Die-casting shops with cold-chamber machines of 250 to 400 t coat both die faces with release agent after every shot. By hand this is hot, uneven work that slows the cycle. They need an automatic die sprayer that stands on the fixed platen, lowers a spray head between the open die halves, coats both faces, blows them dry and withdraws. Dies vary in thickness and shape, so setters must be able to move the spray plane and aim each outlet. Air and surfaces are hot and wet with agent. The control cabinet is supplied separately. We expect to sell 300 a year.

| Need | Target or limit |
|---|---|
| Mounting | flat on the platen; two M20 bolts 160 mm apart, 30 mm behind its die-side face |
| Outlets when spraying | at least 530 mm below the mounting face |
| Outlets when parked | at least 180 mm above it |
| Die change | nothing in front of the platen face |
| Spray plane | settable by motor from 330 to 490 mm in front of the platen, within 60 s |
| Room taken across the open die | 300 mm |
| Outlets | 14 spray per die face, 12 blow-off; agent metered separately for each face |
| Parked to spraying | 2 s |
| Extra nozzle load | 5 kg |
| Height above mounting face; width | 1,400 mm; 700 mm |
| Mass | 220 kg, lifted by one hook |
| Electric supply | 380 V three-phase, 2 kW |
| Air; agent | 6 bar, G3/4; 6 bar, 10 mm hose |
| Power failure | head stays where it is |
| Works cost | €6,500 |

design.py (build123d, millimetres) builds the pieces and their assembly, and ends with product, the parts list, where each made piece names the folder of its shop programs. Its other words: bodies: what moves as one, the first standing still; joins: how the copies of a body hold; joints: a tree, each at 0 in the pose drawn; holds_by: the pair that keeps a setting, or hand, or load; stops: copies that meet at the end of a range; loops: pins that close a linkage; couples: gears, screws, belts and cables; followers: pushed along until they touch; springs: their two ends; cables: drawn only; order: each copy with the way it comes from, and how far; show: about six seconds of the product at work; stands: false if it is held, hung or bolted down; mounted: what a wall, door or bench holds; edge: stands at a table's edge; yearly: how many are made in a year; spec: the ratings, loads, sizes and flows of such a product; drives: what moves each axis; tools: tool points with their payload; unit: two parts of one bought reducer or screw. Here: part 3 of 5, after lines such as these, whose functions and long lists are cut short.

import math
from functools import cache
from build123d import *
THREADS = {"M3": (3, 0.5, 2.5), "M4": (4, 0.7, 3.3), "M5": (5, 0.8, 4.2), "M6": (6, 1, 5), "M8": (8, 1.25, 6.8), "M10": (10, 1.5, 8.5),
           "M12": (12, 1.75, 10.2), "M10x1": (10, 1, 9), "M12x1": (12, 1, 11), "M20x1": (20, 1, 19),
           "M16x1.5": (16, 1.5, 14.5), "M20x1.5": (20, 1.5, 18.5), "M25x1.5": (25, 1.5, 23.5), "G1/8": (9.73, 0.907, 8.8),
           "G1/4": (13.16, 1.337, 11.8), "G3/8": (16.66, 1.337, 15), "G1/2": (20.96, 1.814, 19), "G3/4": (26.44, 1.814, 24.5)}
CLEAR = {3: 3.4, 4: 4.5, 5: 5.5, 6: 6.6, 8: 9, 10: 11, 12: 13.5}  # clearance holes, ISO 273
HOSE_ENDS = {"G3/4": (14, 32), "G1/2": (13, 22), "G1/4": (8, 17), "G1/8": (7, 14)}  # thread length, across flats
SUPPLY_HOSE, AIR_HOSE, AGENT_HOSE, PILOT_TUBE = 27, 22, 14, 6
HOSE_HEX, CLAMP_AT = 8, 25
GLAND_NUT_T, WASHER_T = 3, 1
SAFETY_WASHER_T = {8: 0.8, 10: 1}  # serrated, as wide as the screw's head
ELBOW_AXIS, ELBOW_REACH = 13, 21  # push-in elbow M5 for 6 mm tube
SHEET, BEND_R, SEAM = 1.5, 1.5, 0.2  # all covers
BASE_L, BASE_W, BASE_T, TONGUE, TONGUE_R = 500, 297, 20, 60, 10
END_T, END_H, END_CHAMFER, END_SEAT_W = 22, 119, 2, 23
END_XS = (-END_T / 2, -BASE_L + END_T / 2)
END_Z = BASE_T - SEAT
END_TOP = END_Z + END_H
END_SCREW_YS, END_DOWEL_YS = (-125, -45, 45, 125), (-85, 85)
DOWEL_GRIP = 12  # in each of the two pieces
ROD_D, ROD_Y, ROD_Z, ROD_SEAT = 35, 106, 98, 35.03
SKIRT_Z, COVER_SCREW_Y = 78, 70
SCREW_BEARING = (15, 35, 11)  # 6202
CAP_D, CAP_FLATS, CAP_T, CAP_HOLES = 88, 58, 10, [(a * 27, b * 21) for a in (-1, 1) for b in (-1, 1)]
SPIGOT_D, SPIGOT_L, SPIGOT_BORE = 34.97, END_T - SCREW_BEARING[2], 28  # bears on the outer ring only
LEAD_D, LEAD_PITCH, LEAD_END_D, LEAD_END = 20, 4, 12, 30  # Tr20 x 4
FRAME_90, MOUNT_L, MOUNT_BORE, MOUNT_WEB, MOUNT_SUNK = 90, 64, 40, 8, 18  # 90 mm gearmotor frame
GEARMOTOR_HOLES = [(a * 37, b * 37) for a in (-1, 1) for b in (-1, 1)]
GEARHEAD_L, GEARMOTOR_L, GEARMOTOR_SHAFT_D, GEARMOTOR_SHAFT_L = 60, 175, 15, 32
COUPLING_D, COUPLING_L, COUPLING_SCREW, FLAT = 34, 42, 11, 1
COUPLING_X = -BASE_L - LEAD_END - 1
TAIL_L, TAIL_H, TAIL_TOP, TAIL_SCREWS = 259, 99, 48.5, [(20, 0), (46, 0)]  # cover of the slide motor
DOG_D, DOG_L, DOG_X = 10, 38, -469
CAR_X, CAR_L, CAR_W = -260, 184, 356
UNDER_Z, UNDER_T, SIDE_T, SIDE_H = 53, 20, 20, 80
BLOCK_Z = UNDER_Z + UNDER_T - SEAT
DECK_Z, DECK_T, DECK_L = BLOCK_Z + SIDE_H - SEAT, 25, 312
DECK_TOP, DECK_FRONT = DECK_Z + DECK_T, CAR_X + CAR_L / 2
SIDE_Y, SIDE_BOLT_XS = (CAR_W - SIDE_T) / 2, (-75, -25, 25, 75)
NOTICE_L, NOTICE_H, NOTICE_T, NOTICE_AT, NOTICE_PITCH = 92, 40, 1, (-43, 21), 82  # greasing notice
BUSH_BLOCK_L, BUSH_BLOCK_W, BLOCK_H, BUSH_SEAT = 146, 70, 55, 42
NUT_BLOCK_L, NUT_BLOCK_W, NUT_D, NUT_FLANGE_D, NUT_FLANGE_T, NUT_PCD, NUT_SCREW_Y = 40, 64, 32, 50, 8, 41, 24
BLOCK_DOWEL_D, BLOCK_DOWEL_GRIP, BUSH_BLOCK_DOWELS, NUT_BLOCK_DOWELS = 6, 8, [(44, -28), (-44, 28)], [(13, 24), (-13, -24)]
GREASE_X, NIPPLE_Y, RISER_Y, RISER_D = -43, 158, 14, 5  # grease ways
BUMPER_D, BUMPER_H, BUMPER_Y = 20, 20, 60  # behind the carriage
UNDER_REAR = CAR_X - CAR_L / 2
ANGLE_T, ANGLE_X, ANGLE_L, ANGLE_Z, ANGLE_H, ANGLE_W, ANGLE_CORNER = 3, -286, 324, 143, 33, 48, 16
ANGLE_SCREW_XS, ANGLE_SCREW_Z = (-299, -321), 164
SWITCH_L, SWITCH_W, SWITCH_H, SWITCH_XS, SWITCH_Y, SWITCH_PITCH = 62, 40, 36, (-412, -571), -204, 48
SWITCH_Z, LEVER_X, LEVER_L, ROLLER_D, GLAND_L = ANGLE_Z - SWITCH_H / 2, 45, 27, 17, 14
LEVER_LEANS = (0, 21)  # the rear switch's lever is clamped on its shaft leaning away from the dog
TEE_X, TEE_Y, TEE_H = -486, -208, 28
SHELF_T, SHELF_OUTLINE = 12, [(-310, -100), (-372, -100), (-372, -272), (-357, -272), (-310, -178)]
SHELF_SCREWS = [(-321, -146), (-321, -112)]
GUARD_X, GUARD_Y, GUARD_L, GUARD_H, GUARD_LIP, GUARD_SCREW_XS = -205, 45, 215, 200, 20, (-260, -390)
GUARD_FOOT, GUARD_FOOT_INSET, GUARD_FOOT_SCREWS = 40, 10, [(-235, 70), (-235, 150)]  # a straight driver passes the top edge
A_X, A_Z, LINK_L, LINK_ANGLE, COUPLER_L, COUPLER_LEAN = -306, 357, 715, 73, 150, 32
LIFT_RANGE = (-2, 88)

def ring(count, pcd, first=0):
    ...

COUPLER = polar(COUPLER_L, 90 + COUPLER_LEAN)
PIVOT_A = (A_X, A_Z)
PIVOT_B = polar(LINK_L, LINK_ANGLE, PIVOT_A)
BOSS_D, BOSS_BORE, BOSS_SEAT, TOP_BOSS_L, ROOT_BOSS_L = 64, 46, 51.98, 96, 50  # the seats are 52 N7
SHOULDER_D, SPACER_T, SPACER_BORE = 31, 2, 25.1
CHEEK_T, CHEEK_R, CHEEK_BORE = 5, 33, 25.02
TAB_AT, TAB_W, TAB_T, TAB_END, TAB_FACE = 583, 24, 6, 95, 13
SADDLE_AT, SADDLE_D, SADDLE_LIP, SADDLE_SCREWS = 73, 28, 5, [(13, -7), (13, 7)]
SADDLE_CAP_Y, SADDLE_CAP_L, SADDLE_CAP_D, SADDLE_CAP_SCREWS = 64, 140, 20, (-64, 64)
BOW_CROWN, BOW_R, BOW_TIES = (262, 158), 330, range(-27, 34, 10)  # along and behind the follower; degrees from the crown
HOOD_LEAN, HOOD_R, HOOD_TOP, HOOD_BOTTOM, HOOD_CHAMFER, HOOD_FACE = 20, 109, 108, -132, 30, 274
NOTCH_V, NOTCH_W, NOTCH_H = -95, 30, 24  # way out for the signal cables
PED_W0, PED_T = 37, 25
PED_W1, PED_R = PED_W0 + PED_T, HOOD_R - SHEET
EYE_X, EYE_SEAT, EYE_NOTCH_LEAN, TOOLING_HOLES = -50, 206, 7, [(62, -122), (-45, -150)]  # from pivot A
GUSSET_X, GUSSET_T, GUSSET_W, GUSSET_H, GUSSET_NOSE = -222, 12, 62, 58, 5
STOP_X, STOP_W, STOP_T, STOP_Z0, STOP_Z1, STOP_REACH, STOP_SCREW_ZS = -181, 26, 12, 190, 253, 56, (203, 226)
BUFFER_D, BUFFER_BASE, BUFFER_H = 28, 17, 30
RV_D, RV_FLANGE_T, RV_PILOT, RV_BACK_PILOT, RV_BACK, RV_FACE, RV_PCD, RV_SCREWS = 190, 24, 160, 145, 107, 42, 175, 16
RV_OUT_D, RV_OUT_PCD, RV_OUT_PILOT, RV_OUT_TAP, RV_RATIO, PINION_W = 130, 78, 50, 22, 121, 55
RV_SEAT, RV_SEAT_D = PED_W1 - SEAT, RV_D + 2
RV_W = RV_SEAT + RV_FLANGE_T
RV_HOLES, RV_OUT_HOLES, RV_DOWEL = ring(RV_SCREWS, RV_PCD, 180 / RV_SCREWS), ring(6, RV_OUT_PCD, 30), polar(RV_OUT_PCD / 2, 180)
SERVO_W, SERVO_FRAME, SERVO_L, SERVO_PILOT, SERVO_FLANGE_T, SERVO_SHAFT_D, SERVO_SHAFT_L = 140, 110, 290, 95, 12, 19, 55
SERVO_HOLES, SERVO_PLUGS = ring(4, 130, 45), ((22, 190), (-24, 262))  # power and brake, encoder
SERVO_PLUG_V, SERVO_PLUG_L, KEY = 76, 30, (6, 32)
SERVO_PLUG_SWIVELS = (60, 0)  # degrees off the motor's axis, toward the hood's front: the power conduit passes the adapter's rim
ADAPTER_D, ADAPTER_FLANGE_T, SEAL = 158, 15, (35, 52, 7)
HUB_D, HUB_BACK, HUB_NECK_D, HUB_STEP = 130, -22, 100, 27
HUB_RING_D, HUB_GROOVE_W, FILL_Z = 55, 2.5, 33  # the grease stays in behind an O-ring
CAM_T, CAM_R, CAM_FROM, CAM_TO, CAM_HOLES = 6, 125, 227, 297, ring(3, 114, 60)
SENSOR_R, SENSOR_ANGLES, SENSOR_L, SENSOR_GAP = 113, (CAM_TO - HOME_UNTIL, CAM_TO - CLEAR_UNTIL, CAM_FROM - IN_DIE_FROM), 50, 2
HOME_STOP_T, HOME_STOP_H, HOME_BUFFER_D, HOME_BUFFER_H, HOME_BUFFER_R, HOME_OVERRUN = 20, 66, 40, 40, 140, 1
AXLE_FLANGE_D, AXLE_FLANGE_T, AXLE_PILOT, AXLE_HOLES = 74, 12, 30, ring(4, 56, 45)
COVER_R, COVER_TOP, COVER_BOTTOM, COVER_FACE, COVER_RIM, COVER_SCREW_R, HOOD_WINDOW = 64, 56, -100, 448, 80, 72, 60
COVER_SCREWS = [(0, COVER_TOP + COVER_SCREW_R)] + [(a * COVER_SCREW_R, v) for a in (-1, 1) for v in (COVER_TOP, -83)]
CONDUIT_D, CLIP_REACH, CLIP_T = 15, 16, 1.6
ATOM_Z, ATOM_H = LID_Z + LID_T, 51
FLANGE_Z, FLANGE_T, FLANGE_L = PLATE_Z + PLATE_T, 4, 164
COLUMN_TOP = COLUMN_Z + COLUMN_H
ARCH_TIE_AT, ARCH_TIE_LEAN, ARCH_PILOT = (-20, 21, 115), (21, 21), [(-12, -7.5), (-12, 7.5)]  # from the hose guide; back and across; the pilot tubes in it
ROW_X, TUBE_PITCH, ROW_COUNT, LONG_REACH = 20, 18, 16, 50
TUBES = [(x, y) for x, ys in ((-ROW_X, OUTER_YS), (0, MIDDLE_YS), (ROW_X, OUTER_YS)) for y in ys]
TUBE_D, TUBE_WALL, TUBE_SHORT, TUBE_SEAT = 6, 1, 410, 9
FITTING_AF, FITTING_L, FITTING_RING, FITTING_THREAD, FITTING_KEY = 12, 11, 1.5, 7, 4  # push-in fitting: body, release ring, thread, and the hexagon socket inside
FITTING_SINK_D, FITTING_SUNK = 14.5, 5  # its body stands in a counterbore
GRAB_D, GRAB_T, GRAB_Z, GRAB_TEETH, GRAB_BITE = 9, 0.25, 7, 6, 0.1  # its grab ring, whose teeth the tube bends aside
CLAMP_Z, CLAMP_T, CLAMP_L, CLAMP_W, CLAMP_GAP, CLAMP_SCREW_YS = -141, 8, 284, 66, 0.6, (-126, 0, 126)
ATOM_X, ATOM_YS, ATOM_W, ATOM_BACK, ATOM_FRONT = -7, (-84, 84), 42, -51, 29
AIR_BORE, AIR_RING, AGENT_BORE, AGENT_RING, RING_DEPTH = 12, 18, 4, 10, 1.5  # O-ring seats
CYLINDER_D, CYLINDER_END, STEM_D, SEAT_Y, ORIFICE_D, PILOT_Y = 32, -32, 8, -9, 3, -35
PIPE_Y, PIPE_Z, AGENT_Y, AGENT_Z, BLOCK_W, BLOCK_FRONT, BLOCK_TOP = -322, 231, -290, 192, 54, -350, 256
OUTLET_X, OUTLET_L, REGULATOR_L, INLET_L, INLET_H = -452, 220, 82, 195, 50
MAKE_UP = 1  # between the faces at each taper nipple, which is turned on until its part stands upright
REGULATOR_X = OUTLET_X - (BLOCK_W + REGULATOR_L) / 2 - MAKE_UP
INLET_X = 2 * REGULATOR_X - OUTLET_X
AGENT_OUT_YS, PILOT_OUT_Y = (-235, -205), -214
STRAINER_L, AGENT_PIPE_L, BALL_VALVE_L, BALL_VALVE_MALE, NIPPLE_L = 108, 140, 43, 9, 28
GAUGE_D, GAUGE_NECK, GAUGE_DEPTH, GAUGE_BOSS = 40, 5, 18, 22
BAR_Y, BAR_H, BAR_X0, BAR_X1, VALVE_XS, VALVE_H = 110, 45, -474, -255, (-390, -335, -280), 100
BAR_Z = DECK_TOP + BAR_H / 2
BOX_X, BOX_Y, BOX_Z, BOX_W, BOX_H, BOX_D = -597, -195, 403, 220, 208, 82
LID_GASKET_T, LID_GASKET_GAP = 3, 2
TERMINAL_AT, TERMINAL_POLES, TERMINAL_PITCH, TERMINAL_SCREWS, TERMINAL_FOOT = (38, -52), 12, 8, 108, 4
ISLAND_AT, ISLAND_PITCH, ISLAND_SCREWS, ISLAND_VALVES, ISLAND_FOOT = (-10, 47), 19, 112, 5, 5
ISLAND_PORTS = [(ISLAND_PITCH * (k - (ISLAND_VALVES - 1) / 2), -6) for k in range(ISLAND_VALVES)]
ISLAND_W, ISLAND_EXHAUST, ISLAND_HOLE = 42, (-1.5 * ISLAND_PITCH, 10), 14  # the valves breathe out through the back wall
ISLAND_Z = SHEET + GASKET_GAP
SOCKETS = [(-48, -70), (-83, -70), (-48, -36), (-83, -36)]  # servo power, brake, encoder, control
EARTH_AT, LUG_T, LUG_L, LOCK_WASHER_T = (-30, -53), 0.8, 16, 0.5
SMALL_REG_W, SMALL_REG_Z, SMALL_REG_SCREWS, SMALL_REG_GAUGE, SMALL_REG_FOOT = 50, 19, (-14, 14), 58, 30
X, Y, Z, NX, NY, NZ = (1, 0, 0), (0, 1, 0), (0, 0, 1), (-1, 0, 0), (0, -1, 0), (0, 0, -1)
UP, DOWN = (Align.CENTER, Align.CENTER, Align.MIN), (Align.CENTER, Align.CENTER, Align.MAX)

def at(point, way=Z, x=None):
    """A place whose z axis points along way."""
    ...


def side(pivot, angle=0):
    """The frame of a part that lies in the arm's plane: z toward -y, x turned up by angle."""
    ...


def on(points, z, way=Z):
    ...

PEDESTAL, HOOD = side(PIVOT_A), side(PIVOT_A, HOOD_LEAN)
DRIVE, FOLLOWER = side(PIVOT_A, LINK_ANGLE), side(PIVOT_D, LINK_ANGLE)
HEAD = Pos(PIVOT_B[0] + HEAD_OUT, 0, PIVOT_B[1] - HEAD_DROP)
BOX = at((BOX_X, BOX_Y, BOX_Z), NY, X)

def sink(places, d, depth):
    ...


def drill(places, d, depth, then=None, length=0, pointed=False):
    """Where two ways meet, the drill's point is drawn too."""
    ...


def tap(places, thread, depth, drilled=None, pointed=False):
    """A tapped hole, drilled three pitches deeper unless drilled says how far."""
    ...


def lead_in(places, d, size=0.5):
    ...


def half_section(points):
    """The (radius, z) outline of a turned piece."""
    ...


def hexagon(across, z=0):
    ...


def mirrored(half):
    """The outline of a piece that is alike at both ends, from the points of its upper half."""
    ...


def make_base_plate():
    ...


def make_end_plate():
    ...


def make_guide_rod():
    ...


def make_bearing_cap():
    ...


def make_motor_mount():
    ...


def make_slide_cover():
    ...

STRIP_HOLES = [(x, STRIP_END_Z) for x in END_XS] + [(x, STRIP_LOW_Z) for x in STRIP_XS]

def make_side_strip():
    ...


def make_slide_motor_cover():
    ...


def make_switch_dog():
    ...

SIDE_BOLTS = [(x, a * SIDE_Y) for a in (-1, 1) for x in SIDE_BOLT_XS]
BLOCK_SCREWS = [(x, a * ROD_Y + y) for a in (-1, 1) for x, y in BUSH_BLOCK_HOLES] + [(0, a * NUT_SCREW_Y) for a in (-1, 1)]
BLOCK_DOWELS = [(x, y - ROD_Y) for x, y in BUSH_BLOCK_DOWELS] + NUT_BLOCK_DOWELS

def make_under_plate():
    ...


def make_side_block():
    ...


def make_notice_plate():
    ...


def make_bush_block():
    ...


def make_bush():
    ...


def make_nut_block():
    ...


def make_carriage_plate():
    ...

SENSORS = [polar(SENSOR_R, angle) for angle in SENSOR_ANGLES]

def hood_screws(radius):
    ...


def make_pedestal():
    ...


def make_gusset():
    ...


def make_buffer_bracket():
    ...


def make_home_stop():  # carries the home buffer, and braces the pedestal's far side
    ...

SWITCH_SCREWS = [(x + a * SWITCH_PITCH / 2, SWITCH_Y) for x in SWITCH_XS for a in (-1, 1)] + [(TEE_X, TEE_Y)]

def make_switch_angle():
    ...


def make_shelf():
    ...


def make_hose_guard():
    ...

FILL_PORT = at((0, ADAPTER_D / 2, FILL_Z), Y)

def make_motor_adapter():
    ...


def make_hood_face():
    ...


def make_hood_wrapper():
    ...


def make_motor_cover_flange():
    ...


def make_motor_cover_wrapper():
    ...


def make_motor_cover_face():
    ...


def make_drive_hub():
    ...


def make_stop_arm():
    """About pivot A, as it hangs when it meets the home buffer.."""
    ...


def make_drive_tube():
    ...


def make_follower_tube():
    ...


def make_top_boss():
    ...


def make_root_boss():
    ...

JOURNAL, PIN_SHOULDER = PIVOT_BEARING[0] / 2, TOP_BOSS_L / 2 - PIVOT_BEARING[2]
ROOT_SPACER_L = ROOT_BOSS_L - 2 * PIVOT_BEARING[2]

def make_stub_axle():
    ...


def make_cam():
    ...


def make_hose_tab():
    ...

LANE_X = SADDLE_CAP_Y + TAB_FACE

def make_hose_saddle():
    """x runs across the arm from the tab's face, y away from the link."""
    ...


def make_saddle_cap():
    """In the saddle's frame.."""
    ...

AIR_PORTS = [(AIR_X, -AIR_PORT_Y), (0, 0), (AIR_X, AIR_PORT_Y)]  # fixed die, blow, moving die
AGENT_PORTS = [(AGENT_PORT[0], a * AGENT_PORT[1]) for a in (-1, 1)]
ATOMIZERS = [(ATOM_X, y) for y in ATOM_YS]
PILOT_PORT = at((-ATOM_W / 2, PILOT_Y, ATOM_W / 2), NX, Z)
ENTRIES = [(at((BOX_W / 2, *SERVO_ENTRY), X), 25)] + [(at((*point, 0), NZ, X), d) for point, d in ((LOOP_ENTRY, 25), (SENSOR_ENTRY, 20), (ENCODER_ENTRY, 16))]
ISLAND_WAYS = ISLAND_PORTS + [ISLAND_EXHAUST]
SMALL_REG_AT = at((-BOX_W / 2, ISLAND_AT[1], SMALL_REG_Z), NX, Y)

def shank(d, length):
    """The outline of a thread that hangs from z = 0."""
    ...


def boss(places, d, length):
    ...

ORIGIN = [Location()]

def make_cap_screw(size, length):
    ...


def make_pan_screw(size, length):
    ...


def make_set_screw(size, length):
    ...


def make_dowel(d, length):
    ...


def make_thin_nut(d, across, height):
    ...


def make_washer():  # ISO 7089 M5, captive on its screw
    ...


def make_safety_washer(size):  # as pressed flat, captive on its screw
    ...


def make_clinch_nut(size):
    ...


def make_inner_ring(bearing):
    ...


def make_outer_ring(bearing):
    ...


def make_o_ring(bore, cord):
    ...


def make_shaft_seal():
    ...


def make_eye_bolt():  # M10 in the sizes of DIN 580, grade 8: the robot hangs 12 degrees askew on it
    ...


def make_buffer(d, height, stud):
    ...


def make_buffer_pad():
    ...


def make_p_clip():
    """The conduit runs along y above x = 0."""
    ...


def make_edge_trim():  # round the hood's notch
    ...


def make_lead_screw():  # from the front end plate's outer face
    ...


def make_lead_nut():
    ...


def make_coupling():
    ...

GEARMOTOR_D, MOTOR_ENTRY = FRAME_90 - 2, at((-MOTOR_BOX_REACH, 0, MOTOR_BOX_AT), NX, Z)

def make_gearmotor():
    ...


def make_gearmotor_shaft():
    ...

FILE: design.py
@cache
def make_reducer_case():
    bore, front = RV_OUT_D / 2 + 0.05, RV_FACE + 3
    with BuildPart() as case:
        revolve(half_section([(bore, front), (RV_PILOT / 2 - 1, front), (RV_PILOT / 2 - 0.01, front + 1), (RV_PILOT / 2 - 0.01, RV_SEAT), (RV_D / 2, RV_SEAT), (RV_D / 2, RV_W),
                              (RV_BACK_PILOT / 2 - 0.01, RV_W), (RV_BACK_PILOT / 2 - 0.01, RV_BACK - 1), (RV_BACK_PILOT / 2 - 1, RV_BACK), (bore + 3, RV_BACK), (bore + 3, RV_W),
                              (bore, RV_W)]), Axis.Z)
        drill(on(RV_HOLES, RV_W), CLEAR[8], RV_FLANGE_T)
    return case.part


@cache
def make_reducer_output():
    r, bore = RV_OUT_D / 2, SEAL[0] / 2 + 0.05
    with BuildPart() as output:
        revolve(half_section([(RV_OUT_PILOT / 2, RV_FACE), (r, RV_FACE), (r, RV_W + 0.05), (r + 3, RV_W + 0.05), (r + 3, RV_BACK), (bore, RV_BACK), (bore, RV_FACE + 5), (RV_OUT_PILOT / 2, RV_FACE + 5)]), Axis.Z)
        drill(on(RV_OUT_HOLES, RV_FACE, NZ), 12, RV_OUT_TAP)
        drill(on([RV_DOWEL], RV_FACE, NZ), 10, DOWEL_GRIP + 0.5)
    return output.part


SHAFT_TIP = SERVO_W - SERVO_SHAFT_L


@cache
def make_input_gear():
    r, end = SEAL[0] / 2, SERVO_W - 8
    with BuildPart() as gear:
        revolve(half_section([(CLEAR[5] / 2, PINION_W), (10, PINION_W), (10, SHAFT_TIP - 7), (r - 1.5, SHAFT_TIP - 7), (r, SHAFT_TIP - 3), (r, end - 2), (r - 1, end), (SERVO_SHAFT_D / 2 + 0.01, end),
                              (SERVO_SHAFT_D / 2 + 0.01, SHAFT_TIP), (CLEAR[5] / 2, SHAFT_TIP)]), Axis.Z)
        with Locations((0, 0, end)):
            Box(KEY[0] + 0.02, SERVO_SHAFT_D / 2 + 2.8, end - SHAFT_TIP - 3, align=(Align.CENTER, Align.MIN, Align.MAX), mode=Mode.SUBTRACT)
    return gear.part


POWER_PLUG, ENCODER_PLUG = [Pos(u, SERVO_PLUG_V, w) * Rot(0, 180 - swivel, 0) for (u, w), swivel in zip(SERVO_PLUGS, SERVO_PLUG_SWIVELS)]


@cache
def make_servo():
    with BuildPart() as servo:
        with BuildSketch(Plane.XY.offset(SERVO_W)):
            RectangleRounded(SERVO_FRAME, SERVO_FRAME, 5)
        extrude(amount=SERVO_FLANGE_T)
        with BuildSketch(Plane.XY.offset(SERVO_W + SERVO_FLANGE_T)) as frame:
            Rectangle(SERVO_FRAME, SERVO_FRAME)
            chamfer(frame.vertices(), 30)  # room for the screws and their key
        extrude(amount=SERVO_L - SERVO_FLANGE_T - 40)
        boss(on([(0, 0)], SERVO_W), 90, SERVO_L)  # the encoder's cap
        boss(on([(0, 0)], SERVO_W, NZ), SERVO_PILOT - 0.02, 5)
        boss([at((u, 0, w), Y) for u, w in SERVO_PLUGS], 24, SERVO_PLUG_V + 12)  # angled sockets that swivel
        boss([POWER_PLUG, ENCODER_PLUG], 22, SERVO_PLUG_L)  # keyed plugs
        drill(on([(0, 0)], SERVO_W - 5, NZ), SERVO_SHAFT_D + 0.1, 65)
        drill(on(SERVO_HOLES, SERVO_W, NZ), CLEAR[8], SERVO_FLANGE_T)
    return servo.part


@cache
def make_key():
    with BuildPart() as key:
        with BuildSketch():
            SlotOverall(KEY[1], KEY[0])
        extrude(amount=KEY[0])
    return key.part


KEY_SEAT = at((0, SERVO_SHAFT_D / 2 - 3.5, SHAFT_TIP + 6 + KEY[1] / 2), Y, Z)


@cache
def make_servo_shaft():
    with BuildPart() as shaft:
        boss(on([(0, 0)], SHAFT_TIP), SERVO_SHAFT_D, SERVO_SHAFT_L + 59.9)
        chamfer(shaft.edges().group_by(Axis.Z)[0], 0.5)
        add(KEY_SEAT * make_key(), mode=Mode.SUBTRACT)
        drill(on([(0, 0)], SHAFT_TIP, NZ), 5, 13)
    return shaft.part


# ================================================================ bought: switches and terminals
@cache
def make_proximity_switch():  # its face lies on z = 0
    with BuildPart() as switch:
        Cylinder(6, SENSOR_L - 6, align=UP)
        Cylinder(5.2, SENSOR_L, align=UP)
    return switch.part


@cache
def make_limit_switch():
    """The head points to +x and the lever's shaft to -z."""
    front = SWITCH_W / 2
    with BuildPart() as switch:
        Box(SWITCH_L, SWITCH_H, SWITCH_W)
        fillet(switch.edges().filter_by(Axis.Z), 3)
        with BuildSketch(Plane.XY.offset(front)):
            RectangleRounded(SWITCH_L - 20, SWITCH_H - 3, 6)
        extrude(amount=4, taper=20)
        boss(on([(-26, -12), (-26, 12), (26, 0)], front), 6, 2)  # the cover's screws
        with Locations((SWITCH_L / 2, 0, front)):
            Box(2 * LEVER_X - SWITCH_L - 1, 26, front + 5, align=(Align.MIN, Align.CENTER, Align.MAX))
        boss(on([(LEVER_X, 0)], front), 21, 4)
        drill(on([(LEVER_X, 0)], -5, NZ), 6.1, 20)
        drill([at((a * SWITCH_PITCH / 2, b * SWITCH_H / 2, 0), (0, b, 0)) for a in (-1, 1) for b in (-1, 1)], 5, 9)
    return switch.part


@cache
def make_switch_gland():
    with BuildPart() as gland:
        extrude(hexagon(22), GLAND_L - 5)
        Cylinder(9.5, GLAND_L, align=UP)
        fillet(gland.edges().group_by(Axis.Z)[-1], 3)
        drill(on([(0, 0)], GLAND_L), 6, GLAND_L - 2)
    return gland.part


@cache
def make_switch_lever():
    with BuildPart() as lever:
        with BuildSketch(Plane.XY.offset(-7)):
            SlotCenterPoint((0, -LEVER_L / 2), (0, 0), 11)
        extrude(amount=-2.5)
        boss(on([(0, 0)], -7), 6, 21.9)
        boss(on([(0, 0)], -7), 12, 1.9)
        boss(on([(0, -LEVER_L)], -7, NZ), 6, 10)
        boss(on([(0, -LEVER_L)], -17, NZ), ROLLER_D, 7)
    return lever.part


@cache
def make_conduit_tee():
    with BuildPart() as tee:
        Box(24, 24, TEE_H, align=DOWN)
        fillet(tee.edges().filter_by(Axis.Z), 5)
        drill(ORIGIN, 5, 9)
        drill([at((0, 0, -TEE_H), NZ)], CONDUIT_D, 16)
        drill([at((12, 0, 10 - TEE_H), X)], 7, 24)
    return tee.part


@cache
def make_terminal_block():
    with BuildPart() as block:
        Box(TERMINAL_SCREWS + 9, 22, TERMINAL_FOOT, align=UP)
        Box(TERMINAL_POLES * TERMINAL_PITCH + 1.5, 22, 17, align=UP)
        with Locations((0, 0, 9)):
            with GridLocations(TERMINAL_PITCH, 1, TERMINAL_POLES, 1):
                Box(TERMINAL_PITCH - 1.5, 22, 8, align=UP, mode=Mode.SUBTRACT)
            with GridLocations(TERMINAL_PITCH, 11, TERMINAL_POLES, 2):
                Cylinder(2.7, 2.5, align=UP)
        drill(on([(a * TERMINAL_SCREWS / 2, 0) for a in (-1, 1)], TERMINAL_FOOT), CLEAR[3], TERMINAL_FOOT)
    return block.part


@cache
def make_toothed_washer():  # DIN 6797 A 4.3; its teeth bite through the paint under the earth lug
    with BuildPart() as washer:
        with BuildSketch():
            Circle(4)
            Circle(2.15, mode=Mode.SUBTRACT)
            with PolarLocations(4, 8):
                Rectangle(2, 1, mode=Mode.SUBTRACT)
        extrude(amount=LOCK_WASHER_T)
    return washer.part


@cache
def make_earth_lug():
    with BuildPart() as lug:
        with BuildSketch():
            Circle(4)
            Rectangle(LUG_L, 4, align=(Align.MAX, Align.CENTER))
        extrude(amount=LUG_T)
        boss([at((-LUG_L, 0, 2.8), X)], 5.5, 8)
        drill([at((-LUG_L, 0, 2.8), NX)], 3.4, 8)
        drill(on([(0, 0)], LUG_T), 4.3, LUG_T)
    return lug.part


@cache
def make_socket(pins, shell=0):  # its flange bears on z = 0 and the plug comes from +z
    with BuildPart() as socket:
        revolve(half_section([(0, -9), (10, -9), (10, -2.5), (12.5, -2.5), (12.5, 0), (10, 0), (10, 13), (8.5, 13), (8.5, 1), (0, 1)]), Axis.Z)
        boss(on(ring(min(pins, 10), 12) + ring(max(pins - 10, 0), 5.5), -13), 1.5, 23)
        with Locations((0, 8.5, 1)):
            Box(2.2, 1.2, 12, align=UP, mode=Mode.SUBTRACT)  # the plug's key
        if shell:  # covers the pins' backs
            revolve(half_section([(9.5, -2.5), (12, -2.5), (12, -shell), (9.5, -shell)]), Axis.Z)
    return socket.part


# ================================================================ bought: valves and fittings
@cache
def make_plug(thread, length):
    d = THREADS[thread][0]
    with BuildPart() as plug:
        revolve(half_section(shank(d, length) + [(0, 0)]), Axis.Z)
        extrude(hexagon(round(d / 2)), -length / 2, mode=Mode.SUBTRACT)
    return plug.part


@cache
def make_grease_nipple():  # DIN 71412 C: the head points to +x
    with BuildPart() as nipple:
        revolve(half_section(shank(6, 5.5) + [(0, 0)]), Axis.Z)
        extrude(hexagon(9), 12.5)
        boss([at((0, 0, 8), X)], 5, 9)
        with Locations((9, 0, 8)):
            Sphere(3.25)
        drill([at((0, 0, -5.5), NZ)], 2.5, 13)
    return nipple.part


def ferrule_l(hose):
    return HOSE_HEX + round(1.3 * hose)

@cache
def make_hose_end(thread, hose):
    (length, across), bore = HOSE_ENDS[thread], hose / 2
    with BuildPart() as end:
        revolve(half_section(shank(THREADS[thread][0], length) + [(0, 0)]), Axis.Z)
        extrude(hexagon(across), HOSE_HEX)
        boss(on([(0, 0)], HOSE_HEX), hose + 1, ferrule_l(hose) - HOSE_HEX)
        drill(on([(0, 0)], ferrule_l(hose)), bore, ferrule_l(hose) + length)
    return end.part


@cache
def make_hose_tail(thread, barb):
    """It is screwed in with a deep socket; the cut hose is pushed on afterwards."""
    (length, across), (d, tail, bore) = HOSE_ENDS[thread], barb
    with BuildPart() as end:
        revolve(half_section(shank(THREADS[thread][0], length) + [(0, 0)]), Axis.Z)
        extrude(hexagon(across), HOSE_HEX)
        boss(on([(0, 0)], HOSE_HEX), d, tail / 4)
        with Locations(*[(0, 0, HOSE_HEX + tail * k / 4) for k in (1, 2, 3)]):
            Cone(0.56 * d, 0.48 * d, tail / 4, align=UP)
        drill(on([(0, 0)], HOSE_HEX + tail), bore, HOSE_HEX + tail + length)
    return end.part


@cache
def make_tube_fitting():
    """An Allen key screws it in through the tube's seat. The tube is pushed in by hand, and comes out when the ring is pressed."""
    mouth, seat = FITTING_L + FITTING_RING, FITTING_SUNK - TUBE_SEAT
    with BuildPart() as fitting:
        extrude(hexagon(FITTING_AF), FITTING_L)
        revolve(half_section([(0, 0), (8, 0), (8, FITTING_L - 3), (5, FITTING_L), (0, FITTING_L)]), Axis.Z, mode=Mode.INTERSECT)
        revolve(half_section(shank(10, FITTING_THREAD) + [(4, 0), (4, mouth - 0.8), (5, mouth - 0.8), (5, mouth), (0, mouth)]), Axis.Z)
        drill(on([(0, 0)], mouth), TUBE_D, mouth - seat)
        lead_in(on([(0, 0)], mouth), TUBE_D)
        sink(on([(0, 0)], GRAB_Z + GRAB_T), GRAB_D, GRAB_T)
        extrude(hexagon(FITTING_KEY, seat), -FITTING_THREAD, mode=Mode.SUBTRACT)
    return fitting.part


@cache
def make_grab_ring():
    with BuildPart() as grab:
        with BuildSketch() as teeth:
            Circle(GRAB_D / 2)
            Circle(TUBE_D / 2 - GRAB_BITE, mode=Mode.SUBTRACT)
            with PolarLocations(TUBE_D / 2, GRAB_TEETH):
                Rectangle(2, 0.5, mode=Mode.SUBTRACT)
        extrude(teeth.sketch, GRAB_T)
    return grab.part


@cache
def make_push_in_elbow():  # the tube comes from +x
    with BuildPart() as elbow:
        revolve(half_section(shank(5, 4) + [(0, 0)]), Axis.Z)
        extrude(hexagon(8), 4)
        boss(on([(0, 0)], 4), 9, ELBOW_AXIS)
        boss([at((-5, 0, ELBOW_AXIS), X)], 12, ELBOW_REACH + 5)
        drill([at((ELBOW_REACH, 0, ELBOW_AXIS), X)], PILOT_TUBE, 17)
        drill([at((ELBOW_REACH, 0, ELBOW_AXIS), X)], 2.5, ELBOW_REACH + 2)
        drill([at((0, 0, -4), NZ)], 2.5, ELBOW_AXIS + 4)
    return elbow.part


@cache
def make_needle_valve():
    with BuildPart() as valve:
        revolve(half_section(shank(8, 6.5) + [(0, 0)]), Axis.Z)
        extrude(hexagon(11), 5)
        Cylinder(4, 10, align=UP)
        drill(on([(0, 0)], 14), 3.6, 21)
    return valve.part


@cache
def make_needle():
    with BuildPart() as needle:
        revolve(half_section([(0, -17), (1.75, -10), (1.75, 14), (7, 14), (10, 17), (10, 29), (8, 31), (0, 31)]), Axis.Z)
        drill(on(ring(10, 22), 31), 4, 17)
    return needle.part


@cache
def make_close_nipple():
    r = THREADS["G3/4"][0] / 2
    with BuildPart() as nipple:
        revolve(half_section(mirrored([(10, NIPPLE_L / 2), (r - 1, NIPPLE_L / 2), (r, NIPPLE_L / 2 - 1)])), Axis.Z)
    return nipple.part


def pipe_ports(length):
    return [at((a * length / 2, 0, 0), (a, 0, 0)) for a in (-1, 1)]


@cache
def make_regulator():
    """The air passes along x."""
    with BuildPart() as regulator:
        Box(REGULATOR_L, 40, 42)
        chamfer(regulator.edges().filter_by(Axis.X), 7)
        revolve(half_section([(0, -26), (20, -26), (GAUGE_BOSS, -24), (GAUGE_BOSS, 14), (28, 24), (31, 24), (31, 36), (30.5, 36.5), (31, 37), (31, 46), (29, 48), (20, 48), (18.5, 114),
                              (16, 118), (10, 118), (10, 127), (0, 127)]), Axis.Z)
        boss([at((0, 0, 0), NY)], 18, GAUGE_BOSS)
        drill(pipe_ports(REGULATOR_L), THREADS["G3/4"][0], 16)
        drill(pipe_ports(REGULATOR_L), 19, REGULATOR_L / 2)
        tap([at((0, -GAUGE_BOSS, 0), NY)], "G1/8", 10, GAUGE_BOSS)
        drill(on([(0, 0)], 127), 8, 30)
    return regulator.part


@cache
def make_regulator_screw():
    with BuildPart() as screw:
        boss(on([(0, 0)], 100), 8, 58)
        extrude(hexagon(13, 127), 5)
        boss([at((-25, 0, 153), X)], 5, 50)
    return screw.part


@cache
def make_strainer():
    branch = at((-14, 0, 0), (1, 0, 1))
    with BuildPart() as strainer:
        boss([at((-STRAINER_L / 2, 0, 0), X)], 35, STRAINER_L)
        for port in pipe_ports(STRAINER_L):
            extrude(port * hexagon(36), -17)
        boss([branch], 38, 48)
        boss([branch * Pos(0, 0, 40)], 42, 10)
        extrude(branch * hexagon(27, 50), 9)
        drill(pipe_ports(STRAINER_L), THREADS["G3/4"][0], 16)
        drill(pipe_ports(STRAINER_L), 20, STRAINER_L / 2)
    return strainer.part


@cache
def make_street_elbow():
    """Its male thread hangs from z = 0 and its socket faces +x."""
    d, mouth = THREADS["G3/4"][0], at((24, 0, 20), X)
    with BuildPart() as elbow:
        revolve(half_section(shank(d, 14) + [(14.5, 0), (14.5, 20), (0, 20)]), Axis.Z)
        with Locations((0, 0, 20)):
            Sphere(16)
        boss([at((0, 0, 20), X)], 30, 12)
        extrude(mouth * hexagon(32), -13)
        drill([mouth], d, 13)
        drill([mouth], 19, 30)
        drill([at((0, 0, -14), NZ)], 18, 34)
    return elbow.part


@cache
def make_agent_pipe():
    d = THREADS["G3/8"][0]
    with BuildPart() as pipe:
        revolve(half_section(shank(d, 10) + [(9, 0), (9, AGENT_PIPE_L), (0, AGENT_PIPE_L)]), Axis.Z)
        extrude(hexagon(21, AGENT_PIPE_L), -30)
        drill(on([(0, 0)], AGENT_PIPE_L), d, 11)
        drill(on([(0, 0)], AGENT_PIPE_L), 11, AGENT_PIPE_L + 10)
    return pipe.part


BALL_AT = at((0, 0, BALL_VALVE_L / 2 - BALL_VALVE_MALE), X, Z)  # z along the stem, x along the pipe


@cache
def make_ball_valve():
    d, length = THREADS["G3/8"][0], BALL_VALVE_L - BALL_VALVE_MALE
    with BuildPart() as valve:
        revolve(half_section(shank(d, BALL_VALVE_MALE) + [(10, 0), (10, length), (0, length)]), Axis.Z)
        extrude(hexagon(21), 5)
        extrude(hexagon(21, length), -11)
        boss([BALL_AT], 10, 16.7)
        drill(on([(0, 0)], length), d, 11)
        drill(on([(0, 0)], length), 8, BALL_VALVE_L)
        with Locations(BALL_AT):
            Sphere(5.75, mode=Mode.SUBTRACT)
            Cylinder(2.6, 20, align=UP, mode=Mode.SUBTRACT)
    return valve.part


@cache
def make_ball_valve_handle():
    with BuildPart() as handle:
        Sphere(5.6)
        Cylinder(2.5, 18, align=UP)
        drill([at((6, 0, 0), X)], 8, 12)
        with BuildSketch(Plane.XY.offset(17)):
            Circle(5)
            SlotOverall(24, 5.5)
        extrude(amount=10)
    return handle.part


@cache
def make_barb_elbow():
    tail = at((9, 0, 11), X)
    with BuildPart() as elbow:
        Box(18, 18, 20, align=UP)
        chamfer(elbow.edges().filter_by(Axis.Z), 2)
        revolve(half_section(shank(THREADS["G3/8"][0], 9) + [(0, 0)]), Axis.Z)
        boss([tail], 10, 4)
        with Locations(*[tail * Pos(0, 0, 4 + 4 * k) for k in range(4)]):
            Cone(5.6, 4.9, 4, align=UP)
        drill([tail * Pos(0, 0, 20)], 7, 33)
        drill([at((0, 0, -9), NZ)], 7.5, 20)
    return elbow.part


DIAL_Z = GAUGE_NECK + GAUGE_DEPTH - 3


@cache
def make_gauge_case():
    r, top = GAUGE_D / 2, GAUGE_NECK + GAUGE_DEPTH
    with BuildPart() as case:
        revolve(half_section(shank(THREADS["G1/8"][0], 8) + [(6, 0), (6, GAUGE_NECK), (r - 3, GAUGE_NECK), (r - 1, GAUGE_NECK + 2), (r - 1, top - 7), (r, top - 7), (r, top - 1), (r - 1, top),
                                                            (r - 2.5, top), (r - 2.5, DIAL_Z), (0, DIAL_Z)]), Axis.Z)
        Box(12, 12, GAUGE_NECK, align=UP)
        drill(on([(0, 0)], DIAL_Z), 1.5, 4)
    return case.part


@cache
def make_gauge_dial():
    with BuildPart() as dial:
        with BuildSketch(Plane.XY.offset(DIAL_Z)):
            Circle(GAUGE_D / 2 - 2.5)
            Circle(1, mode=Mode.SUBTRACT)
            with PolarLocations(14.5, 21, -45, 270, endpoint=True):
                Rectangle(2.4, 0.5, mode=Mode.SUBTRACT)
        extrude(amount=0.5)
    return dial.part


@cache
def make_gauge_pointer():
    with BuildPart() as pointer:
        with BuildSketch(Plane.XY.offset(DIAL_Z + 0.5)):
            Circle(2)
            with Locations(Rot(0, 0, 135)):
                Polygon((-1, -5), (1, -5), (0.2, 14), (-0.2, 14), align=None)
        extrude(amount=0.6)
        boss(on([(0, 0)], DIAL_Z + 0.5, NZ), 1.5, 4)
    return pointer.part


VALVE_PILOT = at((0, -22, VALVE_H / 2), NY, Z)


@cache
def make_air_valve():
    d = THREADS["G3/4"][0]
    with BuildPart() as valve:
        revolve(half_section(shank(d, 12) + [(17, 0), (17, 14), (23, 20), (23, VALVE_H - 24), (17, VALVE_H - 18), (17, VALVE_H), (0, VALVE_H)]), Axis.Z)
        extrude(hexagon(36), 12)
        extrude(hexagon(36, VALVE_H), -16)
        drill([VALVE_PILOT * Pos(0, 0, 2)], 14, 2)
        drill([VALVE_PILOT], 5, 6)
        drill(on([(0, 0)], VALVE_H), d, 17)
        drill(on([(0, 0)], VALVE_H), 18, VALVE_H + 12)
    return valve.part


ISLAND_L = ISLAND_VALVES * ISLAND_PITCH + 4
ISLAND_INLET = (-ISLAND_L / 2 - 6, 13, 14)


@cache
def make_valve_island():
    with BuildPart() as island:
        Box(ISLAND_SCREWS + 10, ISLAND_W, ISLAND_FOOT, align=UP)
        Box(ISLAND_L, ISLAND_W, 22, align=UP)
        with Locations(*[(x, 0, 22) for x, _ in ISLAND_PORTS]):
            Box(ISLAND_PITCH - 1, 56, 27, align=UP)
            with Locations((0, -40, 2)):
                Box(ISLAND_PITCH - 2, 24, 36, align=UP)  # coil and plug
        boss(on(ISLAND_WAYS, 0, NZ), 12, 9)
        drill(on([ISLAND_EXHAUST], -9, NZ), THREADS["G1/8"][0], 16)
        boss([at(ISLAND_INLET, X)], 12, 6)
        drill(on(ISLAND_PORTS, -9, NZ) + [at(ISLAND_INLET, NX)], PILOT_TUBE, 16)
        drill(on([(a * ISLAND_SCREWS / 2, 0) for a in (-1, 1)], ISLAND_FOOT), CLEAR[4], ISLAND_FOOT)
    return island.part


@cache
def make_silencer():
    with BuildPart() as silencer:
        revolve(half_section(shank(THREADS["G1/8"][0], 6) + [(5.5, 0), (5.5, 4), (4, 18), (0, 18)]), Axis.Z)
        extrude(hexagon(12), 4)
        drill([at((0, 0, -6), NZ)], 5, 21)
    return silencer.part


SMALL_REG_INLET = at((-SMALL_REG_FOOT, 0, SMALL_REG_W / 2), NX)
SMALL_REG_PORT = at((0, -SMALL_REG_GAUGE, SMALL_REG_W / 2), NY, NZ)


@cache
def make_small_regulator():
    """It stands on the box's side, with x upward."""
    middle = (0, 0, SMALL_REG_W / 2)
    with BuildPart() as regulator:
        Box(42, 42, SMALL_REG_W, align=UP)
        chamfer(regulator.edges().filter_by(Axis.X).group_by(Axis.Z)[-1], 6)
        boss([at(middle, NX)], 30, SMALL_REG_FOOT)
        boss([at(middle, X)], 34, 44)
        boss([at(middle, X)], 28, 75)  # the knob
        boss([at(middle, NY)], 16, SMALL_REG_GAUGE)
        boss([at((0, 0, 0), NZ)], 12, 8)
        drill([at((0, 0, -8), NZ)], PILOT_TUBE, 16)
        drill(on([(x, 0) for x in SMALL_REG_SCREWS], 0, NZ), 4, 9)
        drill([SMALL_REG_INLET], THREADS["G1/4"][0], 11)
        drill([SMALL_REG_PORT], THREADS["G1/8"][0], 10)
    return regulator.part


# ================================================================ assembly
SIDES = (-1, 1)
SCREW_AXIS, MOUNT = at((0, 0, ROD_Z), X, Y), at((-BASE_L, 0, ROD_Z), NX, NY)
GEARMOTOR, COUPLING = MOUNT * Pos(0, 0, MOUNT_L), SCREW_AXIS * Pos(0, 0, COUPLING_X)
SCREW_BEARINGS = [SCREW_AXIS * Pos(0, 0, z) for z in (-END_T, SPIGOT_L - BASE_L)]
SKIRT_Y = BASE_W / 2 + SHEET
DOG = at((DOG_X, -SKIRT_Y, ROD_Z), NY)
COVER_FIXINGS = [Pos(x, a * COVER_SCREW_Y, END_TOP + SHEET) for x in END_XS for a in SIDES]
SKIRT_FIXINGS = [at((x, a * SKIRT_Y, ROD_Z), (0, a, 0)) for a in SIDES for x in END_XS]
STRIP_FIXINGS = [at((x, a * SKIRT_Y, z), (0, a, 0)) for a in SIDES for x, z in STRIP_HOLES]
MOTOR_SOCKET = GEARMOTOR * MOTOR_ENTRY * Pos(0, 0, 2.5)
CARRIAGE, NUT = Pos(CAR_X, 0, 0), SCREW_AXIS * Pos(0, 0, CAR_X + NUT_BLOCK_L / 2)
NOTICE = at((CAR_X + NOTICE_AT[0], -CAR_W / 2, BLOCK_Z + NOTICE_AT[1]), NY, X)
ANGLE_FIXINGS, SHELF_FIXINGS = [at((x, -CAR_W / 2 - ANGLE_T, ANGLE_SCREW_Z), NY) for x in ANGLE_SCREW_XS], on(SHELF_SCREWS, DECK_TOP + SHELF_T)
SWITCHES = [at((x, SWITCH_Y, SWITCH_Z), NY, way) for x, way in zip(SWITCH_XS, (X, NX))]
GLANDS = [switch * at((-SWITCH_L / 2, 0, 0), NX) for switch in SWITCHES]
LEVERS = [at((x + a * LEVER_X, SWITCH_Y, SWITCH_Z), NY, X) * Rot(0, 0, a * lean) for x, a, lean in zip(SWITCH_XS, (1, -1), LEVER_LEANS)]
CLIP = at((STOP_X - CLIP_REACH, -PED_W1, STOP_SCREW_ZS[1]), NY, X)
PROXIMITY = [PEDESTAL * p for p in on(SENSORS, HUB_STEP + CAM_T + SENSOR_GAP)]
AXLE, CHEEKS = PEDESTAL * Pos(*COUPLER), side(PIVOT_B)
TOP_PIVOTS = [link * Pos(LINK_L, 0) for link in (DRIVE, FOLLOWER)]
TOP_BEARINGS = [pivot * Pos(0, 0, w) for pivot in TOP_PIVOTS for w in (-TOP_BOSS_L / 2, PIN_SHOULDER)]
ROOT_BEARINGS = [AXLE * Pos(0, 0, w) for w in (-ROOT_BOSS_L / 2, ROOT_SPACER_L / 2)]
# on the inner rings' outer faces: B far and near, C far and near, D
RING_FACES = [pivot * at((0, 0, a * TOP_BOSS_L / 2), (0, 0, a)) for pivot in TOP_PIVOTS for a in SIDES] + [AXLE * at((0, 0, -ROOT_BOSS_L / 2), NZ)]
CAPS = [face * Pos(0, 0, SPACER_T + CHEEK_T) for face in RING_FACES[:4]] + [RING_FACES[4] * Pos(0, 0, SPACER_T)]
SADDLE = FOLLOWER * at((TAB_AT, SADDLE_AT, TAB_FACE), X, NZ)
SADDLE_CAP_FIXINGS = [SADDLE * at((LANE_X + x, SADDLE_D, 0), Y) for x in SADDLE_CAP_SCREWS]
HOSE_TIES = [FOLLOWER * Pos(BOW_CROWN[0], BOW_CROWN[1] - BOW_R) * Rot(0, 0, -angle) * at((0, BOW_R, -SADDLE_CAP_Y), NX, Y) for angle in BOW_TIES]  # z points down the bundle
GUIDE = HEAD * Pos(0, 0, COLUMN_TOP)
ARCH_TIE = GUIDE * Pos(*ARCH_TIE_AT) * Rot(-ARCH_TIE_LEAN[1], -ARCH_TIE_LEAN[0], 0)
BODIES = [HEAD * Pos(x, y, ATOM_Z) for x, y in ATOMIZERS]
PISTONS = [body * at((0, SEAT_Y, ATOM_W / 2), NY) for body in BODIES]
HEAD_ELBOWS = [body * PILOT_PORT * Rot(0, 0, 90 * a) for body, a in zip(BODIES, (1, -1))]
AIR_ENDS, AGENT_ENDS = [[HEAD * p for p in on(ports, FLANGE_Z)] for ports in (AIR_PORTS, AGENT_PORTS)]
CLAMP_STRIPS = [HEAD * Rot(0, 0, turn) * Pos(ROW_X, 0, CLAMP_Z) for turn in (0, 180)]
SHORT_TUBES, LONG_TUBES = [(x, y) for x, y in TUBES if abs(y) > LONG_REACH], [(x, y) for x, y in TUBES if abs(y) < LONG_REACH]
INLET_FACE, OUTLET_FACE, OUTLET_BACK = INLET_X - BLOCK_W / 2, OUTLET_X - BLOCK_W / 2, BLOCK_FRONT + OUTLET_L
STRAINER_X = INLET_FACE - MAKE_UP - STRAINER_L / 2
AGENT_PIPE = at((OUTLET_FACE, AGENT_Y, AGENT_Z), NX, Y)
BALL_VALVE = AGENT_PIPE * Pos(0, 0, AGENT_PIPE_L)
GAUGES = [at((REGULATOR_X, PIPE_Y - GAUGE_BOSS, PIPE_Z), NY, X), at((OUTLET_X, BLOCK_FRONT, AGENT_Z), NY, X)]
PILOT_GAUGE = BOX * SMALL_REG_AT * SMALL_REG_PORT
VALVES = [Pos(x, BAR_Y, DECK_TOP + BAR_H) for x in VALVE_XS]
TUBE_PORTS = [HEAD * at((x, y, FITTING_SUNK), NZ, X) for x, y in SHORT_TUBES + LONG_TUBES]
VALVE_ENDS = [valve * Pos(0, 0, VALVE_H) for valve in VALVES]
SUPPLY_ENDS = [at((OUTLET_X, OUTLET_BACK, PIPE_Z), Y, Z), at((OUTLET_X + 6, BAR_Y - BLOCK_W / 2, BAR_Z), NY, Z)]
FEED_ENDS = [at((OUTLET_FACE, y, AGENT_Z), NX) for y in AGENT_OUT_YS]
PILOT_ENDS = [at((INLET_FACE, PILOT_OUT_Y, PIPE_Z), NX), BOX * SMALL_REG_AT * SMALL_REG_INLET]
ISLAND, TERMINALS = BOX * Pos(*ISLAND_AT, ISLAND_Z), BOX * Pos(*TERMINAL_AT, SHEET)
EARTH_LUG = BOX * Pos(*EARTH_AT, SHEET + LOCK_WASHER_T)
PANEL_SOCKETS = [BOX * p for p in on(SOCKETS, SHEET, NZ)]
SERVO_GLAND, LOOP_GLAND, SENSOR_GLAND, ENCODER_GLAND = [BOX * place for place, _ in ENTRIES]
INSIDE_WALL = at((0, 0, -SHEET), NZ)
BOX_LID_Z = BOX_D + LID_GASKET_GAP + SHEET

if __name__ == "__main__":
    assembly = Compound(children=[
        Location() * make_base_plate(),  # Base plate-1
        *[at((x - END_T / 2, 0, END_Z), X, Y) * make_end_plate() for x in END_XS],  # End plate
        *[Pos(x, y, END_Z - DOWEL_GRIP) * make_dowel(8, 2 * DOWEL_GRIP) for x in END_XS for y in END_DOWEL_YS],  # End plate dowel
        *[at((x, y, 11), NZ) * make_cap_screw(10, 25) for x in END_XS for y in END_SCREW_YS],  # End plate screw
        *[at((-BASE_L / 2, a * ROD_Y, ROD_Z), X) * make_guide_rod() for a in SIDES],  # Guide rod
        *[Pos(x, a * ROD_Y, ROD_Z + ROD_D / 2 + 16) * make_set_screw(8, 16) for x in END_XS for a in SIDES],  # Rod set screw
        *[place * make_inner_ring(SCREW_BEARING) for place in SCREW_BEARINGS],  # Screw bearing inner
        *[place * make_outer_ring(SCREW_BEARING) for place in SCREW_BEARINGS],  # Screw bearing outer
        SCREW_AXIS * make_lead_screw(),  # Lead screw-1
        SCREW_AXIS * make_bearing_cap(),  # Bearing cap-1
        *[SCREW_AXIS * p * make_cap_screw(6, 20) for p in on(CAP_HOLES, CAP_T)],  # Bearing cap screw
        MOUNT * make_motor_mount(),  # Motor mount-1
        *[MOUNT * p * make_cap_screw(6, 60) for p in on(CAP_HOLES, MOUNT_L - MOUNT_SUNK)],  # Motor mount screw
        COUPLING * make_coupling(),  # Coupling-1
        *[COUPLING * at((0, d / 2 - FLAT + 10, a * COUPLING_SCREW), Y) * make_set_screw(5, 10) for a, d in ((1, LEAD_END_D), (-1, GEARMOTOR_SHAFT_D))],  # Coupling set screw
        GEARMOTOR * make_gearmotor(),  # Gearmotor-1
        GEARMOTOR * make_gearmotor_shaft(),  # Gearmotor shaft-1
        *[GEARMOTOR * p * make_cap_screw(8, 75) for p in on(GEARMOTOR_HOLES, GEARHEAD_L)],  # Gearmotor screw
        MOTOR_SOCKET * make_socket(5),  # Slide socket-1
        Pos(0, 0, END_TOP) * make_slide_cover(),  # Slide cover-1
        *[place * make_washer() for place in COVER_FIXINGS + SKIRT_FIXINGS + STRIP_FIXINGS],  # Cover washer
        *[place * Pos(0, 0, WASHER_T) * make_cap_screw(5, 10) for place in COVER_FIXINGS],  # Slide cover screw
        *[place * Pos(0, 0, WASHER_T) * make_cap_screw(5, 10) for place in SKIRT_FIXINGS],  # Skirt screw
        DOG * INSIDE_WALL * make_clinch_nut(5),  # Dog nut-1
        DOG * make_switch_dog(),  # Switch dog-1
        DOG * Pos(0, 0, DOG_L) * make_cap_screw(5, 45),  # Dog screw-1
        *[at((0, y, 0), NY, X) * make_side_strip() for y in (-BASE_W / 2, SKIRT_Y)],  # Side strip
        *[place * Pos(0, 0, WASHER_T) * make_cap_screw(5, 10) for place in STRIP_FIXINGS],  # Strip screw
        Pos(-BASE_L, 0, ROD_Z) * make_slide_motor_cover(),  # Slide motor cover-1
        *[at((-BASE_L - x, a * (FRAME_90 / 2 + SHEET), ROD_Z + z), (0, a, 0)) * make_cap_screw(5, 10) for a in SIDES for x, z in TAIL_SCREWS],  # Slide motor cover screw

        Pos(CAR_X, 0, UNDER_Z) * make_under_plate(),  # Under plate-1
        *[CARRIAGE * p * make_dowel(BLOCK_DOWEL_D, 2 * BLOCK_DOWEL_GRIP) for p in on(BLOCK_DOWELS, BLOCK_Z - BLOCK_DOWEL_GRIP)],  # Block dowel
        *[Pos(CAR_X, a * ROD_Y, BLOCK_Z) * make_bush_block() for a in SIDES],  # Bush block
        *[at((CAR_X + b * BUSH_BLOCK_L / 2, a * ROD_Y, ROD_Z), (b, 0, 0)) * make_bush() for b in SIDES for a in SIDES],  # Bush
        Pos(CAR_X, 0, BLOCK_Z) * make_nut_block(),  # Nut block-1
        *[CARRIAGE * p * make_cap_screw(8, 35) for p in on(BLOCK_SCREWS, UNDER_Z, NZ)],  # Block screw
        NUT * make_lead_nut(),  # Lead nut-1
        *[NUT * p * make_cap_screw(5, 16) for p in on(ring(4, NUT_PCD, 45), NUT_FLANGE_T)],  # Lead nut screw
        *[at((UNDER_REAR, a * BUMPER_Y, UNDER_Z + UNDER_T / 2), NX) * make_buffer(BUMPER_D, BUMPER_H, 6) for a in SIDES],  # Bumper
        *[at((UNDER_REAR, a * NIPPLE_Y, UNDER_Z + UNDER_T / 2), NX, (0, a, 0)) * make_grease_nipple() for a in SIDES],  # Grease nipple
        *[at((CAR_X + GREASE_X, a * CAR_W / 2, UNDER_Z + UNDER_T / 2), (0, a, 0)) * make_plug("G1/8", 8) for a in SIDES],  # Grease plug
        *[Pos(CAR_X, a * SIDE_Y, BLOCK_Z) * Rot(0, 0, 90 + 90 * a) * make_side_block() for a in SIDES],  # Side block
        NOTICE * make_notice_plate(),  # Notice plate-1
        *[NOTICE * Pos(a * NOTICE_PITCH / 2, 0, NOTICE_T) * make_pan_screw(3, 6) for a in SIDES],  # Notice screw
        Pos(CAR_X, 0, DECK_Z) * make_carriage_plate(),  # Carriage plate-1
        *[CARRIAGE * p * make_safety_washer(10) for p in on(SIDE_BOLTS, UNDER_Z, NZ)],  # Side washer
        *[CARRIAGE * p * make_cap_screw(10, 110) for p in on(SIDE_BOLTS, UNDER_Z - SAFETY_WASHER_T[10], NZ)],  # Side bolt
        PEDESTAL * make_pedestal(),  # Pedestal-1
        at((GUSSET_X, -PED_W1, DECK_TOP), NX, NY) * make_gusset(),  # Gusset-1
        PEDESTAL * at((EYE_X, EYE_SEAT, PED_W0 + PED_T / 2), Y, X) * make_eye_bolt(),  # Eye bolt-1
        at((STOP_X, -PED_W0, STOP_Z1), X, Y) * make_buffer_bracket(),  # Buffer bracket-1
        *[at((STOP_X, STOP_T - PED_W0, z), Y) * make_cap_screw(8, 25) for z in STOP_SCREW_ZS],  # Bracket screw
        Pos(STOP_X, 0, STOP_Z1) * make_buffer(BUFFER_D, BUFFER_BASE, 8),  # Buffer-1
        Pos(STOP_X, 0, STOP_Z1 + BUFFER_BASE) * make_buffer_pad(),  # Buffer pad-1
        at((GUSSET_X, -PED_W0, DECK_TOP), X, Y) * make_home_stop(),  # Home stop-1
        at((GUSSET_X - HOME_STOP_T / 2, 0, A_Z - HOME_BUFFER_R), NX) * make_buffer(HOME_BUFFER_D, HOME_BUFFER_H, 8),  # Home buffer-1
        CLIP * make_p_clip(),  # Conduit clip-1
        CLIP * Pos(CLIP_REACH, 0, CLIP_T) * make_cap_screw(8, 10),  # Clip screw-1
        Pos(ANGLE_X, -CAR_W / 2, ANGLE_Z) * make_switch_angle(),  # Switch angle-1
        *[place * make_safety_washer(8) for place in ANGLE_FIXINGS + SHELF_FIXINGS],  # Safety washer
        *[place * Pos(0, 0, SAFETY_WASHER_T[8]) * make_cap_screw(8, 16) for place in ANGLE_FIXINGS],  # Angle screw
        *[place * make_limit_switch() for place in SWITCHES],  # Limit switch
        *[place * make_switch_gland() for place in GLANDS],  # Limit switch gland
        *[place * make_switch_lever() for place in LEVERS],  # Limit switch lever
        Pos(TEE_X, TEE_Y, ANGLE_Z) * make_conduit_tee(),  # Conduit tee-1
        *[p * make_cap_screw(5, 10) for p in on(SWITCH_SCREWS, ANGLE_Z + ANGLE_T)],  # Switch screw
        Pos(CAR_X, 0, DECK_TOP) * make_shelf(),  # Shelf-1
        *[place * Pos(0, 0, SAFETY_WASHER_T[8]) * make_cap_screw(8, 25) for place in SHELF_FIXINGS],  # Shelf screw
        Pos(GUARD_X, GUARD_Y, DECK_TOP) * make_hose_guard(),  # Hose guard-1
        *[at((x, CAR_W / 2 + SHEET, ANGLE_SCREW_Z), Y) * make_cap_screw(6, 12) for x in GUARD_SCREW_XS],  # Guard screw
        *[p * make_cap_screw(6, 12) for p in on(GUARD_FOOT_SCREWS, DECK_TOP + SHEET)],  # Guard foot screw

        HOOD * make_reducer_case(),  # Reducer case-1
        DRIVE * make_reducer_output(),  # Reducer output-1
        HOOD * make_input_gear(),  # Reducer input gear-1
        HOOD * Pos(0, 0, RV_W + RING_DEPTH / 2) * make_o_ring(RV_BACK_PILOT, 2),  # Reducer O-ring-1
        HOOD * Pos(0, 0, RV_W) * make_motor_adapter(),  # Motor adapter-1

        *[place * make_plug("G1/8", 8) for place in (HOOD * Pos(0, 0, RV_W) * FILL_PORT, DRIVE * at((0, 0, HUB_BACK), NZ))],  # Reducer plug
        HOOD * at((0, 0, SERVO_W - 7), NZ) * make_shaft_seal(),  # Shaft seal-1
        *[HOOD * p * make_cap_screw(8, 55) for p in on(RV_HOLES, RV_W + ADAPTER_FLANGE_T)],  # Reducer screw
        HOOD * make_servo(),  # Servo motor-1
        HOOD * make_servo_shaft(),  # Servo shaft-1
        HOOD * KEY_SEAT * make_key(),  # Servo key-1
        *[HOOD * p * make_cap_screw(8, 30) for p in on(SERVO_HOLES, SERVO_W + SERVO_FLANGE_T)],  # Servo screw
        HOOD * at((0, 0, PINION_W), NZ) * make_cap_screw(5, 40),  # Draw bolt-1
        *[place * make_proximity_switch() for place in PROXIMITY],  # Proximity switch
        *[PEDESTAL * p * make_thin_nut(12, 18, 6) for p in on(SENSORS, PED_W1)],  # Proximity switch nut
        HOOD * make_hood_wrapper(),  # Hood wrapper-1
        HOOD * at((SHEET / 2 - HOOD_R, NOTCH_V, PED_W1 + 0.5), NX, NY) * make_edge_trim(),  # Edge trim-1
        HOOD * Pos(0, 0, HOOD_FACE) * make_hood_face(),  # Hood face-1
        *[HOOD * p * make_clinch_nut(5) for p in on(COVER_SCREWS, HOOD_FACE - SHEET, NZ)],  # Hood nut
        *[HOOD * p * make_cap_screw(5, 10) for p in hood_screws(HOOD_R)],  # Hood screw
        HOOD * Pos(0, 0, HOOD_FACE) * make_motor_cover_flange(),  # Motor cover flange-1
        HOOD * Pos(0, 0, HOOD_FACE + SHEET) * make_motor_cover_wrapper(),  # Motor cover wrapper-1
        HOOD * Pos(0, 0, COVER_FACE) * make_motor_cover_face(),  # Motor cover face-1
        *[HOOD * p * make_cap_screw(5, 10) for p in on(COVER_SCREWS, HOOD_FACE + SHEET)],  # Motor cover screw

        DRIVE * make_drive_hub(),  # Drive hub-1
        DRIVE * Pos(0, 0, RV_FACE - RING_DEPTH / 2) * make_o_ring(HUB_RING_D - 2, 2),  # Hub O-ring-1
        DRIVE * make_drive_tube(),  # Drive tube-1
        side(PIVOT_A, LIFT_RANGE[0] - HOME_OVERRUN) * make_stop_arm(),  # Stop arm-1
        *[pivot * make_top_boss() for pivot in TOP_PIVOTS],  # Top boss
        DRIVE * Pos(*RV_DOWEL, RV_FACE - DOWEL_GRIP) * make_dowel(10, 2 * DOWEL_GRIP),  # Hub dowel-1
        *[DRIVE * p * make_cap_screw(12, 70) for p in on(RV_OUT_HOLES, HUB_BACK + 13, NZ)],  # Hub screw
        DRIVE * Pos(0, 0, HUB_STEP) * make_cam(),  # Cam-1
        *[DRIVE * p * make_cap_screw(6, 16) for p in on(CAM_HOLES, HUB_STEP + CAM_T)],  # Cam screw
        AXLE * make_stub_axle(),  # Stub axle-1
        *[AXLE * p * make_cap_screw(8, 35) for p in on(AXLE_HOLES, PED_W1)],  # Axle screw
        FOLLOWER * make_root_boss(),  # Root boss-1
        FOLLOWER * make_follower_tube(),  # Follower tube-1
        FOLLOWER * Pos(TAB_AT, 0, TAB_FACE) * make_hose_tab(),  # Hose tab-1
        SADDLE * make_hose_saddle(),  # Hose saddle-1
        *[SADDLE * at((-SADDLE_LIP, back, along), NX) * make_cap_screw(5, 25) for back, along in SADDLE_SCREWS],  # Saddle screw
        SADDLE * make_saddle_cap(),  # Saddle cap-1
        *[place * make_washer() for place in SADDLE_CAP_FIXINGS],  # Saddle washer
        *[place * Pos(0, 0, WASHER_T) * make_cap_screw(5, 40) for place in SADDLE_CAP_FIXINGS],  # Saddle cap screw
